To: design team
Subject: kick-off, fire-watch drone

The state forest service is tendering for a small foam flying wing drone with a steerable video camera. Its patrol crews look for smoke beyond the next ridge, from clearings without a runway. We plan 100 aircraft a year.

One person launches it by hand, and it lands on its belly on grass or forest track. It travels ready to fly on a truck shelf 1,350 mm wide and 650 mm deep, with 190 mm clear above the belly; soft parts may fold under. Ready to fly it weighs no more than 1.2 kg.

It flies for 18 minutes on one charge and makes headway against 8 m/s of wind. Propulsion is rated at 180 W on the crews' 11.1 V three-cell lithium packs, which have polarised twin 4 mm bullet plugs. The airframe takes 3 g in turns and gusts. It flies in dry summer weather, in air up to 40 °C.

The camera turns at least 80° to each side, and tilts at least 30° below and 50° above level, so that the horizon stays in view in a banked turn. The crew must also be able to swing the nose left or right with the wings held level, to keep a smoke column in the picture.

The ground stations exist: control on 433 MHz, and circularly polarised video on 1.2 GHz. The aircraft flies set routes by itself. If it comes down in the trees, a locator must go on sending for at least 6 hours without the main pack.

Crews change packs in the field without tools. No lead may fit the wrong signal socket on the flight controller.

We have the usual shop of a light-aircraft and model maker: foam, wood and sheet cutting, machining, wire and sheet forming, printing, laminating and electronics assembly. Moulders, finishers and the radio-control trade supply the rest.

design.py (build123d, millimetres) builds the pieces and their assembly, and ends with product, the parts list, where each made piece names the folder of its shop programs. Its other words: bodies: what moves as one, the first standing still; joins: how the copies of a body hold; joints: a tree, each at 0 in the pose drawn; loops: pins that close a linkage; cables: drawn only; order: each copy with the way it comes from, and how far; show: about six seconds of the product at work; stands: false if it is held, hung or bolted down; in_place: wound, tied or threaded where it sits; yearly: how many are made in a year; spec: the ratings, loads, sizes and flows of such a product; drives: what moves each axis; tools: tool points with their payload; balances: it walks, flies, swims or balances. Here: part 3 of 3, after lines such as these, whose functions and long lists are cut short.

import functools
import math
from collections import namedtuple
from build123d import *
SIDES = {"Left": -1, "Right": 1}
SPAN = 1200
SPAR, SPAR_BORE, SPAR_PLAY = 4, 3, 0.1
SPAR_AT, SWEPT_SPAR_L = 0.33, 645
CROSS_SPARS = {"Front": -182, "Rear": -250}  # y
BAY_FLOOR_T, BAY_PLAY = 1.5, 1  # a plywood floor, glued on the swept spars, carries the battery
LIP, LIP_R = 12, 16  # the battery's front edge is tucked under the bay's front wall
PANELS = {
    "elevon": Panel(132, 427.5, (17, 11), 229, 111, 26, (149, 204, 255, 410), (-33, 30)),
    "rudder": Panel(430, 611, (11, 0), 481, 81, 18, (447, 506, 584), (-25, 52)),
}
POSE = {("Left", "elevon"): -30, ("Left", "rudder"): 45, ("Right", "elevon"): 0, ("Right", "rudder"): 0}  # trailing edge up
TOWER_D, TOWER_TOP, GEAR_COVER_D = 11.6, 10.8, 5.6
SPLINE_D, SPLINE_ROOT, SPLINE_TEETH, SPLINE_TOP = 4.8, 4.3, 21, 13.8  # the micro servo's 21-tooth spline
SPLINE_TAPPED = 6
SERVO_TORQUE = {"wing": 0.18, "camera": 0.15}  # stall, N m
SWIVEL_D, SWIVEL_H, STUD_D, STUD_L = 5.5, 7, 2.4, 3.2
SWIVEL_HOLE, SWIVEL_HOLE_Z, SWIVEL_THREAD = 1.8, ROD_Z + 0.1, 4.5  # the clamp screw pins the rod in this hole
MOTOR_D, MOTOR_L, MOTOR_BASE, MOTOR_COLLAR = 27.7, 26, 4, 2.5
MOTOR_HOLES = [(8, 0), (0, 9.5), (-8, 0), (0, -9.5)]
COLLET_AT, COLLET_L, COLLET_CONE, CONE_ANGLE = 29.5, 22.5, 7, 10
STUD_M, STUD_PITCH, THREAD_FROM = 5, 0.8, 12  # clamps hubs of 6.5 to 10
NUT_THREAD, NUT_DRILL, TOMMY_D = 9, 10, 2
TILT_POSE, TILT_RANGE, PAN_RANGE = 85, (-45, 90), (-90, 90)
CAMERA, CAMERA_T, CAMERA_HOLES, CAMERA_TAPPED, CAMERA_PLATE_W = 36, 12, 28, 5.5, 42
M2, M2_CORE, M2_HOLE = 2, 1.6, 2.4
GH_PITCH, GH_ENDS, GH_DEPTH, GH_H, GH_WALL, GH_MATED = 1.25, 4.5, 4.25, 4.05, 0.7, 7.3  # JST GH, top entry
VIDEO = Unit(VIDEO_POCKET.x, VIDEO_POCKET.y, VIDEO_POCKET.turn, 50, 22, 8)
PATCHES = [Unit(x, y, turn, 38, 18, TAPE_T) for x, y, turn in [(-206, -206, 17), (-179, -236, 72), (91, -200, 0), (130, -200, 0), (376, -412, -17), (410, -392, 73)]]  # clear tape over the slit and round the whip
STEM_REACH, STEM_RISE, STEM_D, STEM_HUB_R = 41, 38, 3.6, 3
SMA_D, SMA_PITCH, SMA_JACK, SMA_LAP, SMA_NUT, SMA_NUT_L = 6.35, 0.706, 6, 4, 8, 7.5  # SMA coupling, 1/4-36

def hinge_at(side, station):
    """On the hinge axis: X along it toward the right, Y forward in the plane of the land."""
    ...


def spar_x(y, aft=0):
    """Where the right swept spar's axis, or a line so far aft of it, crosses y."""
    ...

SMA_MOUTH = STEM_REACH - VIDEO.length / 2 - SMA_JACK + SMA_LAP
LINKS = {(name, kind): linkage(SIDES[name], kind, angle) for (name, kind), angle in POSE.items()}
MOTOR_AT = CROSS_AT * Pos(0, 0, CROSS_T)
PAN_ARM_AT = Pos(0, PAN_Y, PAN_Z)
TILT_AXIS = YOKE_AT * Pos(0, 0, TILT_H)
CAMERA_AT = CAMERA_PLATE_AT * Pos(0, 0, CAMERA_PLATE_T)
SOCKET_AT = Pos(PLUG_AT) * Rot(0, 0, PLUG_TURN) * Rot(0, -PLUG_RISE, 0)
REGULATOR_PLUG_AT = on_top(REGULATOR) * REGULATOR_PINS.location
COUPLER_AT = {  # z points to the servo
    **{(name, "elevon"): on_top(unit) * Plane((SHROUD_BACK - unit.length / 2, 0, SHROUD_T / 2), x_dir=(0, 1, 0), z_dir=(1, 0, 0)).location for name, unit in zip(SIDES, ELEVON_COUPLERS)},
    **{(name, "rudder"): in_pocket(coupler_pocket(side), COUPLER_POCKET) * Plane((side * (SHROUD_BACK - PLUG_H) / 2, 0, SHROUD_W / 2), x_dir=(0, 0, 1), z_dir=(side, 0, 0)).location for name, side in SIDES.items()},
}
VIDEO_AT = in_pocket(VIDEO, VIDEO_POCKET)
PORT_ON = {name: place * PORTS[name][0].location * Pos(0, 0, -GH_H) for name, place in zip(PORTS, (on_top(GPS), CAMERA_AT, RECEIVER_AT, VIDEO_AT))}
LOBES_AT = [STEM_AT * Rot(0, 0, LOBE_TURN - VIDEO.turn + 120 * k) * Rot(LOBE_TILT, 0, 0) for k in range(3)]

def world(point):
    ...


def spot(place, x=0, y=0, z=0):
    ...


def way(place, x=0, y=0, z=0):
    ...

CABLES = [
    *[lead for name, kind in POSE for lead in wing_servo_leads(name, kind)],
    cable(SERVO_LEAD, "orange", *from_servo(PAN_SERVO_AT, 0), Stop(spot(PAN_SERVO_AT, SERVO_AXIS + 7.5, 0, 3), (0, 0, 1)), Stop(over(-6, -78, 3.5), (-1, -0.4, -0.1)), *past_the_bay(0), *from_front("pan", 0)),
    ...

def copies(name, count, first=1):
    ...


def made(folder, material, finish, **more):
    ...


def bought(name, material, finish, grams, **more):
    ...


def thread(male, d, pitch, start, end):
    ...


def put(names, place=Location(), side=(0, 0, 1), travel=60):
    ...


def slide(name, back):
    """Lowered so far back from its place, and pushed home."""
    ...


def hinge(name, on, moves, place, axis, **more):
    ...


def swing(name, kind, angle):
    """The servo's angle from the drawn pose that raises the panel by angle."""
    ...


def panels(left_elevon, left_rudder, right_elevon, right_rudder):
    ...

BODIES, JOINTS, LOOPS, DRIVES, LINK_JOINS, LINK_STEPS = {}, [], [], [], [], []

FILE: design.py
for k, ((name, kind), link) in enumerate(LINKS.items(), 1):
    side, label, core, panel = SIDES[name], f"{name.lower()} {kind}", f"{name} core-1", f"{name} {kind}-1"
    rod, tape = f"{kind.capitalize()} rod-{(side + 3) // 2}", f"{name} {kind} tape-1"
    screws, throw = copies("Horn screw", 2, 2 * k - 1), PANELS[kind].throw
    BODIES |= {
        label: [panel, f"Horn-{k}", f"Backplate-{k}", *screws],
        f"{label} arm": [f"Wing servo output-{k}", f"Servo arm-{k}", f"Arm screw-{k}"],
        f"{label} swivel": [f"Swivel connector-{k}", f"Swivel clip-{k}", f"Clamp screw-{k}"],
        f"{label} rod": [rod],
    }
    JOINTS += [
        hinge(f"{label} servo", "airframe", f"{label} arm", link.arm * Pos(0, 0, TOWER_TOP), (0, 0, side), range=[swing(name, kind, angle) for angle in throw]),
        hinge(f"{label} swivel", f"{label} arm", f"{label} swivel", link.swivel, (0, 0, 1)),
        hinge(f"{label} rod", f"{label} swivel", f"{label} rod", link.rod, (1, 0, 0), range=[-8, 8], flexes=rod),
        hinge(label, "airframe", label, link.horn, (-1, 0, 0), range=[angle - POSE[name, kind] for angle in throw], flexes=tape),
    ]
    LOOPS.append({"type": "ball", "between": [f"{label} rod", label], "at": world(link.eye), "axis": list(way(link.horn, 1))})
    DRIVES.append({"joint": f"{label} servo", "by": [f"Wing servo case-{k}", f"Wing servo output-{k}"], "rated": SERVO_TORQUE["wing"] / 3, "peak": SERVO_TORQUE["wing"], "speed": 600})
    LINK_JOINS += [[f"Wing servo case-{k}", core, "glue"], [f"Swivel clip-{k}", f"Swivel connector-{k}", "snap"], [tape, core, "glue"], [tape, panel, "glue"]]
    LINK_STEPS += [
        {"group": label, "steps": [put(panel), put(f"Horn-{k}", link.horn), put(f"Backplate-{k}", link.horn, (0, 0, -1)), put(screws, link.horn)]},
        put(f"@{label}", link.horn, (0, -1, 0)),
        put(tape, hinge_at(side, 0)),
        put([f"Wing servo case-{k}", f"Wing servo output-{k}"]),
        {"group": f"{label} arm", "steps": [put(f"Servo arm-{k}"), put(f"Swivel connector-{k}"), put(f"Swivel clip-{k}", link.swivel, (-1, 0, 0), 15)]},
        put(f"@{label} arm"),
        put(f"Arm screw-{k}"),
        {"put": [rod], "in_place": "threaded"},
        put(f"Clamp screw-{k}"),
    ]

WING_SERVO = "hobby servo micro 13 g, metal gears, 0.18 N m, 4.8 to 6 V, 0.8 A"
CAMERA_SERVO = "hobby servo micro 9 g, plastic gears, 0.15 N m, 4.8 to 6 V, 0.7 A"
MOTOR = "brushless outrunner motor 2212, 1000 KV, 11.1 V 180 W, shaft 3.175"
SPLINE_THREAD = [thread(False, M2, 0.4, (0, 0, SPLINE_TOP), (0, 0, SPLINE_TOP - SPLINE_TAPPED))]
AFT, FORWARD, LEFT, RIGHT, BELOW = (0, -1, 0), (0, 1, 0), (-1, 0, 0), (1, 0, 0), (0, 0, -1)
ON_CORES = {
    "Left core-1": ["Swept spar-1", *copies("Spar wedge", 2), "Fin-1", "Long pad-1", "Small pad-1", "Small pad-3", "Small pad-4", "Current sensor-1", "Regulator-1", "Video filter-1", "Status lamp-1", "Buzzer-1",
                    "Extension socket-1", "Extension socket-3", "Video transmitter-1", "Antenna stem-1", *copies("Lead tape", 2), *copies("Tape patch", 2)],
    "Right core-1": ["Swept spar-2", *copies("Spar wedge", 2, 3), "Fin-2", "Tip pad-1", "Small pad-2", "Small pad-5", "Small pad-6", "GPS module-1", "Airspeed sensor-1", "Receiver-1", "Whip base-1",
                     "Extension socket-2", "Extension socket-4", *copies("Tape patch", 4, 3)],
}
ACROSS_THE_ROOT = ["Front spar-1", "Rear spar-1", "Bay floor-1", "Mount plate-1", "Keel plate-1", "Camera servo case-1", "Board pad-1"]
SPAR_FORKS = [(f"Swept spar-{k}", f"{name} spar-1") for k in (1, 2) for name in CROSS_SPARS]
BOARD_SOCKETS = ["Gang socket-1", "USB socket-1", "Seven-way socket-1", "Nine-way socket-1", "Ten-way socket-1", "Five-way socket-1", "Eight-way socket-1"]
BOARD_PLUGS = {"Gang plug-1": "Gang socket-1", **{f"{name}-way plug-1": f"{name}-way socket-1" for name in ("Seven", "Eight", "Nine", "Ten")}}
UNIT_PLUGS = {"Six-way plug-1": "GPS module-1", "Four-way plug-1": "Camera-1", "Four-way plug-2": "Receiver-1", "Four-way plug-3": "Video transmitter-1"}
COUPLED = dict(zip(copies("Servo plug", len(COUPLER_AT)), copies("Extension socket", len(COUPLER_AT))))
REGULATOR_PLUG = f"Servo plug-{len(COUPLER_AT) + 1}"
ADAPTER = "of a 3.17 mm collet propeller adapter, M5 left-hand"

product = {
    "name": "Foam flying wing drone with drag rudders and a pan-tilt camera",
    "yearly": 100,
    "pieces": {
        "Left core": made("left_core", "foam", "white foam"),
        "Right core": made("right_core", "foam", "white foam"),
        "Left elevon": made("left_elevon", "foam", "white foam"),
        "Right elevon": made("right_elevon", "foam", "white foam"),
        "Left rudder": made("left_rudder", "foam", "white foam"),
        "Right rudder": made("right_rudder", "foam", "white foam"),
        "Fin": made("fin", "foam", "white foam"),
        "Elevon rod": made("elevon_rod", "stainless steel 304", "stainless steel", flexible=True),
        "Rudder rod": made("rudder_rod", "stainless steel 304", "stainless steel", flexible=True),
        "Spar wedge": made("spar_wedge", "plywood", "plywood"),
        "Bay floor": made("bay_floor", "plywood", "plywood"),
        "Mount plate": made("mount_plate", "plywood", "plywood"),
        "Keel plate": made("keel_plate", "plywood", "plywood"),
        "Gusset": made("gusset", "plywood", "plywood"),
        "Firewall": made("firewall", "plywood", "plywood"),
        "Yoke": made("yoke", "aluminium 5052-H32", "black anodised"),
        "Cradle": made("cradle", "aluminium 5052-H32", "black anodised"),
        "Camera plate": made("camera_plate", "aluminium 5052-H32", "aluminium"),
        "Pivot bush": made("pivot_bush", "brass C360", "brass"),
        "Autopilot": made("autopilot", "FR4", "black"),
        "Board pad": made("board_pad", "foam", "grey foam"),
        # The blue pads and the tabs are self-adhesive hook-and-loop tape
        "Battery pad": made("battery_pad", "foam", "#4a74b0 foam"),
        "Long pad": made("long_pad", "foam", "#4a74b0 foam"),
        "Tip pad": made("tip_pad", "foam", "#4a74b0 foam"),
        "Small pad": made("small_pad", "foam", "#4a74b0 foam"),
        "Aerial tab": made("small_pad", "foam", "white foam"),
        "Whip": made("whip", "phosphor bronze", "phosphor bronze"),
        "Antenna lobe": made("antenna_lobe", "copper", "copper"),
        **{name: bought(f"carbon fibre square tube 4 x 4, {length:.0f} long, mitred", "carbon fibre", "black plastic", round(0.014 * length, 1))
           for name, length in (("Swept spar", SWEPT_SPAR_L), *((f"{name} spar", 2 * spar_x(y - SPAR / 2, SPAR / 2)) for name, y in CROSS_SPARS.items()))},
        **{name: bought("clear tape 18 wide, cut from the roll", "PET", "clear", 0.1, flexible=True) for name in ("Lead tape", "Tape patch")},
        **{f"{name} {kind} tape": bought("clear hinge tape, cut from the roll", "PET", "clear", 0.6, flexible=True) for name, kind in POSE},
        "Wing servo case": bought(WING_SERVO, "PA6-GF30", "black plastic", 12.7),
        "Wing servo output": bought(WING_SERVO, "brass", "brass", 0.7, threads=SPLINE_THREAD),
        "Camera servo case": bought(CAMERA_SERVO, "PC", "#24308c plastic", 8.6),
        "Camera servo output": bought(CAMERA_SERVO, "acetal", "white plastic", 0.3, threads=SPLINE_THREAD),
        "Servo arm": bought("single servo arm, 21 teeth", "acetal", "white plastic", 0.4),
        "Pan arm": bought("double servo arm, 21 teeth", "acetal", "white plastic", 0.5),
        "Tilt arm": bought("long single servo arm, 21 teeth", "acetal", "white plastic", 0.6),
        "Horn": bought("nylon control horn for foam, 16 high, three holes", "PA6", "white plastic", 0.8),
        "Backplate": bought("nylon backplate with two posts, sold with the horn", "PA6", "white plastic", 0.6),
        "Swivel connector": bought("pushrod connector for 1.5 mm wire, stud 2.4", "aluminium", "aluminium", 0.4, threads=[thread(False, M2, 0.4, (0, 0, SWIVEL_H), (0, 0, SWIVEL_H - SWIVEL_THREAD))]),
        "Motor cross": bought("cross mount for a 2212 outrunner, holes 16 and 19", "aluminium", "aluminium", 4.9),
        "Collet": bought(f"slit collet {ADAPTER}", "aluminium", "aluminium", 1.1, threads=[thread(True, STUD_M, STUD_PITCH, (0, 0, THREAD_FROM), (0, 0, COLLET_L))]),
        "Propeller driver": bought(f"cone driver {ADAPTER}", "aluminium", "aluminium", 1.8),
        "Spinner nut": bought(f"spinner nut {ADAPTER}", "aluminium", "aluminium", 3.8, threads=[thread(False, STUD_M, STUD_PITCH, (0, 0, 0), (0, 0, NUT_THREAD))]),
        "Motor base": bought(MOTOR, "aluminium", "black anodised", 8, threads=[thread(False, 3, 0.5, (x, y, 0), (x, y, MOTOR_BASE)) for x, y in MOTOR_HOLES]),
        "Motor stator": bought(MOTOR, "copper on silicon steel", "copper", 21),
        "Motor bell": bought(MOTOR, "aluminium and steel", "dark grey anodised", 21),
        "Propeller": bought("pusher propeller 9 x 4.7 inch, bore 5", "PA6-GF30", "#8a8d96 plastic", 9),
        "Camera": bought("cased video camera 36 x 36, M12 lens, 12 V 1 W", "ABS", "black plastic", 24,
                         threads=[thread(False, M2, 0.4, (x * CAMERA_HOLES / 2, y * CAMERA_HOLES / 2, 0), (x * CAMERA_HOLES / 2, y * CAMERA_HOLES / 2, CAMERA_TAPPED)) for x in (-1, 1) for y in (-1, 1)]),

        "Gang socket": bought("keyed two-row board socket, 28 ways, 2 mm pitch, 3 A", "PBT", "black plastic", 1.5),
        "Gang plug": bought("keyed two-row crimp plug, 28 ways, 2 mm pitch, 3 A, with latch and strain relief", "PBT", "black plastic", 4),
        "Servo plug": bought("servo plug, 3 pins, 2.54 mm, 3 A, 5 A peak", "PBT", "black plastic", 0.4),
        "Extension socket": bought("servo extension socket, 3 pins, 2.54 mm, keyed", "PBT", "black plastic", 0.6),
        "USB socket": bought("USB Micro-B socket, upright, through-hole", "stainless steel", "stainless steel", 0.3),
        **{f"{name}-way socket": bought(f"JST GH socket, {pins} pins, 1.25 mm, top entry", "PA6", "white plastic", 0.2) for name, pins in (("Ten", 10), ("Nine", 9), ("Eight", 8), ("Seven", 7), ("Five", 5))},
        **{f"{name}-way plug": bought(f"JST GH plug, {pins} pins, 1.25 mm, keyed", "PBT", "white plastic", 0.1) for name, pins in (("Ten", 10), ("Nine", 9), ("Eight", 8), ("Seven", 7), ("Six", 6), ("Four", 4))},
        "Battery": bought("lithium polymer battery pack 3S 11.1 V 4200 mAh 25C, with balance lead", "lithium polymer", "#4a6ca8 plastic", 320),
        "Fuse": bought("axial fuse 5 A 125 V, sleeved", "ceramic", "black plastic", 0.3),
        "Power socket": bought("polarised twin 4 mm bullet connector, 60 A, the aircraft's half", "PA6", "red plastic", 4),
        "Battery plug": bought("polarised twin 4 mm bullet connector, 60 A, the battery's half", "PA6", "red plastic", 4),
        "Current sensor": bought("current sensor module 60 A with 5 V 0.5 A regulator, sleeved", "PVC", "grey plastic", 12),
        "Regulator": bought("switching regulator 5.3 V 5 A, short-circuit proof, sleeved", "PVC", "#d8c8cc plastic", 11),
        "Video filter": bought("LC supply filter 12 V 1 A with resettable fuse, sleeved", "PVC", "grey plastic", 10),
        "Speed controller": bought("brushless speed controller 30 A, 3S, with brake, overload and low-voltage cut-off and heat sink", "PVC", "#3f5fa8 plastic", 28),
        **{name: bought("cable tie 2.5 x 100, nylon, 80 N", "PA6", "white plastic", 0.3, flexible=True) for name in ("Controller tie", "Lead tie", "Phase tie")},
        "Phase bullet": bought("3.5 mm bullet connector pair, sleeved", "brass", "black plastic", 1.5),
        "Status lamp": bought("LED strip, blue, 5 V 0.1 W", "PC", "#5aa8ff plastic", 1),
        "Buzzer": bought("buzzer 5 V 30 mA", "PBT", "black plastic", 1.5),
        "GPS module": bought("GPS module with compass and patch antenna, 5 V 0.25 W", "ceramic", "#e2c8c0 plastic", 13),
        "Airspeed sensor": bought("digital airspeed sensor with pitot tube, 5 V 0.1 W, sleeved", "PVC", "grey plastic", 12),
        "Alarm": bought("lost-model alarm, self-contained", "ABS", "chrome", 7),
        "Receiver": bought("433 MHz control receiver, 5 V 0.3 W", "FR4", "black plastic", 9),
        "Whip base": bought("433 MHz dipole centre with balun, potted", "brass", "white plastic", 4),
        "Trailing wire": bought("insulated aerial wire 1.8 mm, cut from the reel", "copper wire in PVC", "black plastic", 1, flexible=True),
        "Video transmitter": bought("1.2 GHz video transmitter 400 mW, 12 V 3 W", "tinned steel", "zinc steel", 18,
                                    threads=[thread(True, SMA_D, SMA_PITCH, *[(-VIDEO.length / 2 - x, 0, VIDEO.height / 2) for x in (0, SMA_JACK)])]),
        "Heat sink": bought("finned heat sink 34 x 20 x 12, with thermal adhesive", "aluminium", "black anodised", 6),
        "Antenna stem": bought("coaxial antenna stem with SMA elbow", "brass", "brass", 5, threads=[thread(False, SMA_D, SMA_PITCH, *[(SMA_MOUTH - x, 0, -STEM_RISE) for x in (0, SMA_LAP)])]),
        "Beacon cell": bought("rechargeable lithium polymer cell 502030, 3.7 V, 0.25 Ah, with protection board", "aluminium foil", "aluminium", 6.5),
        "Beacon": bought("radio tracking beacon, 3.7 V 0.1 W", "FR4", "black plastic", 4),
        # Machine screws in metal go in with thread lock
        "Horn screw": {"bought": "TAPPING 2.2x6.5"},
        "Firewall screw": {"bought": "TAPPING 2.9x9.5"},
        "Motor screw": {"bought": "ISO10642 M3x6"},
        "Swivel clip": {"bought": "DIN6799 1.5"},
        **{name: {"bought": f"ISO7045 M2x{length}"} for name, length in
           (("Arm screw", 4), ("Clamp screw", 4), ("Spline screw", 6), ("Yoke screw", 4), ("Ear screw", 5), ("Pivot screw", 6), ("Plate screw", 6), ("Cradle screw", 8))},
    },
    "bodies": {
        "airframe": ["Left core-1", "Right core-1"],
        "propeller": ["Motor bell-1", "Collet-1", "Propeller driver-1", "Propeller-1", "Spinner nut-1"],
        "pan": ["Camera servo output-1", "Pan arm-1", "Spline screw-1", "Yoke-1", *copies("Yoke screw", 3), "Tilt arm-1", "Spline screw-2", "Camera servo output-2"],
        "tilt": ["Camera servo case-2", "Cradle-1", *copies("Ear screw", 2), "Pivot bush-1", "Pivot screw-1", "Camera plate-1", "Camera-1", *copies("Plate screw", 2), *copies("Cradle screw", 2), "Four-way plug-1"],
        **BODIES,
    },
    "joins": [
        ["Left core-1", "Right core-1", "glue"],
        # The spars are joined with epoxy into one frame
        *[[a, b, "glue"] for a, b in [copies("Swept spar", 2), *SPAR_FORKS, *[("Bay floor-1", spar) for spar in copies("Swept spar", 2)]]],
        *[[wedge, spar, "glue"] for wedge, fork in zip(copies("Spar wedge", 4), SPAR_FORKS) for spar in fork],
        # Servos, their extension sockets and the receiver sit on dabs of hot-melt, the warm transmitter and its aerial's elbow on silicone, the sleeved boards on double-sided tape; all peel off
        *[[name, core, "glue"] for core, names in ON_CORES.items() for name in names + ACROSS_THE_ROOT],
        *[[name, "Firewall-1", "glue"] for name in ["Mount plate-1", "Keel plate-1", *copies("Gusset", 2)]],
        *[[name, "Mount plate-1", "glue"] for name in copies("Gusset", 2)],
        *LINK_JOINS,
        # What lies on a blue pad is held by its hooks and pulls off by hand, the battery too
        *[[name, pad, "glue"] for name, pads in {
            "Autopilot-1": ["Board pad-1"], "Battery pad-1": ["Bay floor-1"], "Battery-1": ["Battery pad-1"], "Speed controller-1": copies("Small pad", 2), "Alarm-1": copies("Small pad", 2, 3),
            "Aerial tab-1": ["Small pad-5"], "Aerial tab-2": ["Small pad-6"], "Beacon cell-1": ["Tip pad-1"], "Beacon-1": ["Beacon cell-1"]}.items() for pad in pads],
        ["Collet-1", "Motor bell-1", "clamp"],  # the nut draws the slit cone into the driver, which shuts it on the shaft
        ["Heat sink-1", "Video transmitter-1", "glue"],
        *[[name, "Autopilot-1", "solder"] for name in BOARD_SOCKETS],
        # Plugs hold by their sprung contacts, the small ones by a latch too; on the regulator's bare pins a servo plug has no key, but plus is its middle pin
        *[[plug, socket, "press"] for plug, socket in (BOARD_PLUGS | UNIT_PLUGS | COUPLED | {REGULATOR_PLUG: "Regulator-1"}).items()],
        ["Battery plug-1", "Power socket-1", "press"],
        ["Controller tie-1", "Speed controller-1", "tie"],
        ["Whip-1", "Whip base-1", "solder"],
        ["Trailing wire-1", "Whip base-1", "solder"],
        *[[name, "Antenna stem-1", "solder"] for name in copies("Antenna lobe", 3)],
    ],
    "joints": [
        hinge("propeller", "airframe", "propeller", MOTOR_AT * Pos(0, 0, MOTOR_L / 2), (0, 0, -1)),
        hinge("camera pan", "airframe", "pan", PAN_ARM_AT * Pos(0, 0, TOWER_TOP), (0, 0, 1), range=list(PAN_RANGE)),
        hinge("camera tilt", "pan", "tilt", TILT_AXIS, (1, 0, 0), range=[angle - TILT_POSE for angle in TILT_RANGE]),
        *JOINTS,
    ],
    "loops": LOOPS,
    "drives": [
        {"joint": "propeller", "by": ["Motor base-1", "Motor bell-1"], "rated": 0.11, "peak": 0.15, "speed": 54000},
        *[{"joint": joint, "by": [f"Camera servo case-{k}", f"Camera servo output-{k}"], "rated": SERVO_TORQUE["camera"] / 3, "peak": SERVO_TORQUE["camera"], "speed": 500}
          for k, joint in enumerate(("camera pan", "camera tilt"), 1)],
        *DRIVES,
    ],
    "tools": [{"on": "Camera plate-1", "at": world(spot(CAMERA_AT, z=CAMERA_T)), "payload_kg": 0.03}],
    "cables": CABLES,
    "order": [
        put("Left core-1"),
        put("Right core-1", side=RIGHT),
        *[put(name, side=BELOW) for name in copies("Swept spar", 2)],
        put(["Front spar-1", "Rear spar-1"], side=BELOW),
        put(copies("Spar wedge", 4), side=BELOW),
        put("Bay floor-1"),
        put("Mount plate-1"),
        put("Keel plate-1", side=BELOW),
        put(copies("Gusset", 2)),
        put("Firewall-1", side=AFT),
        *LINK_STEPS,
        put("Fin-1", side=LEFT),
        put("Fin-2", side=RIGHT),
        {"group": "motor", "steps": [put(["Motor base-1", "Motor stator-1", "Motor bell-1"]), put("Motor cross-1", side=FORWARD), put(copies("Motor screw", 4), side=FORWARD)]},
        put("@motor", side=AFT),
        put(copies("Firewall screw", 4), side=AFT),
        put(["Camera servo case-1", "Camera servo output-1"]),
        {"group": "yoke", "steps": [put("Yoke-1"), put("Pan arm-1", side=BELOW), put(copies("Yoke screw", 2), side=BELOW)]},
        put("@yoke"),
        put("Spline screw-1"),
        {"group": "camera", "steps": [
            put("Camera-1"), put("Camera plate-1", CAMERA_AT, BELOW), put(copies("Plate screw", 2), CAMERA_AT, BELOW), put("Cradle-1", CAMERA_AT, BELOW),
            put(copies("Cradle screw", 2), CAMERA_AT, BELOW), put(["Camera servo case-2", "Camera servo output-2"], CAMERA_AT, BELOW), put(copies("Ear screw", 2), side=LEFT)]},
        put("@camera"),
        put("Tilt arm-1", side=LEFT),
        put(["Spline screw-2", "Yoke screw-3"], side=LEFT),
        put("Pivot bush-1", side=RIGHT),
        put("Pivot screw-1", side=RIGHT),
        put(["Board pad-1", "Tip pad-1", "Battery pad-1", "Long pad-1", *copies("Small pad", 6)]),
        {"group": "autopilot", "steps": [put("Autopilot-1"), put(BOARD_SOCKETS)]},
        put("@autopilot"),
        {"group": "controller", "steps": [put("Speed controller-1"), {"put": ["Controller tie-1"], "in_place": "tied"}]},
        put("@controller"),
        *[step for (plug, socket), place in zip(COUPLED.items(), COUPLER_AT.values()) for step in ({"group": socket.lower(), "steps": [put(socket), put(plug, place)]}, put(f"@{socket.lower()}"))],
        put(["Current sensor-1", "Regulator-1", "Video filter-1", *copies("Fuse", 2), "Status lamp-1", "Buzzer-1", "GPS module-1", "Airspeed sensor-1", "Alarm-1", "Receiver-1", "Beacon cell-1"]),
        # Both legs of the dipole are soldered on the bench; its soft leg is then fed down through the wing
        {"group": "dipole", "steps": [put("Whip base-1"), put("Whip-1"), put("Trailing wire-1", side=BELOW)]},
        put("@dipole"),
        put(["Beacon-1", *copies("Aerial tab", 2)]),
        {"group": "video", "steps": [put("Video transmitter-1"), put("Heat sink-1", side=BELOW), put("Antenna stem-1", VIDEO_AT, LEFT), *[put(f"Antenna lobe-{k + 1}", place, (1, 1, 0)) for k, place in enumerate(LOBES_AT)]]},
        put("@video"),
        put(list(BOARD_PLUGS)),
        *[slide(plug, way(place, z=GH_H)) for plug, place in zip(UNIT_PLUGS, PORT_ON.values())],
        slide(REGULATOR_PLUG, way(REGULATOR_PLUG_AT, z=7)),
        put(["Phase bullet-1", "Phase bullet-3"]),
        put("Phase bullet-2"),
        {"put": ["Lead tie-1", *copies("Phase tie", 2)], "in_place": "tied"},
        put([*copies("Lead tape", 2), *copies("Tape patch", len(PATCHES))]),
        put("Power socket-1"),
        slide("Battery-1", (0, -LIP - BAY_PLAY, 0)),  # nose first under the lip, then its rear edge is pressed onto the hooks
        put("Battery plug-1", SOCKET_AT, RIGHT, 15),
        put("Collet-1", side=AFT),
        put("Propeller driver-1", side=AFT),
        put("Propeller-1", side=AFT),
        put("Spinner nut-1", side=AFT),
    ],
    "show": [
        {"move": {"propeller": 720, "camera tilt": -TILT_POSE, **panels(0, 0, 0, 0)}, "seconds": 1.2},  # level flight
        {"move": {"propeller": 1800, "camera pan": 60, **panels(20, 20, -20, -20)}, "seconds": 1.2},  # roll left
        {"move": {"propeller": 2880, "camera pan": 0, "camera tilt": -TILT_POSE - 30, **panels(20, 20, 20, 20)}, "seconds": 1.2},  # climb
        {"move": {"propeller": 3960, "camera pan": -60, "camera tilt": -TILT_POSE, **panels(0, 0, -30, 45)}, "seconds": 1.2},  # yaw right by drag
        {"move": {"propeller": 5040, "camera pan": 0, "camera tilt": 0, **panels(-30, 45, 0, 0)}, "seconds": 1.2},  # yaw left
    ],
    "balances": True,
    "stands": False,
    "spec": {"size": [SPAN, None, None], "grams": 925, "volts": 11.1, "watts": 180, "run_hours": 0.3},
}
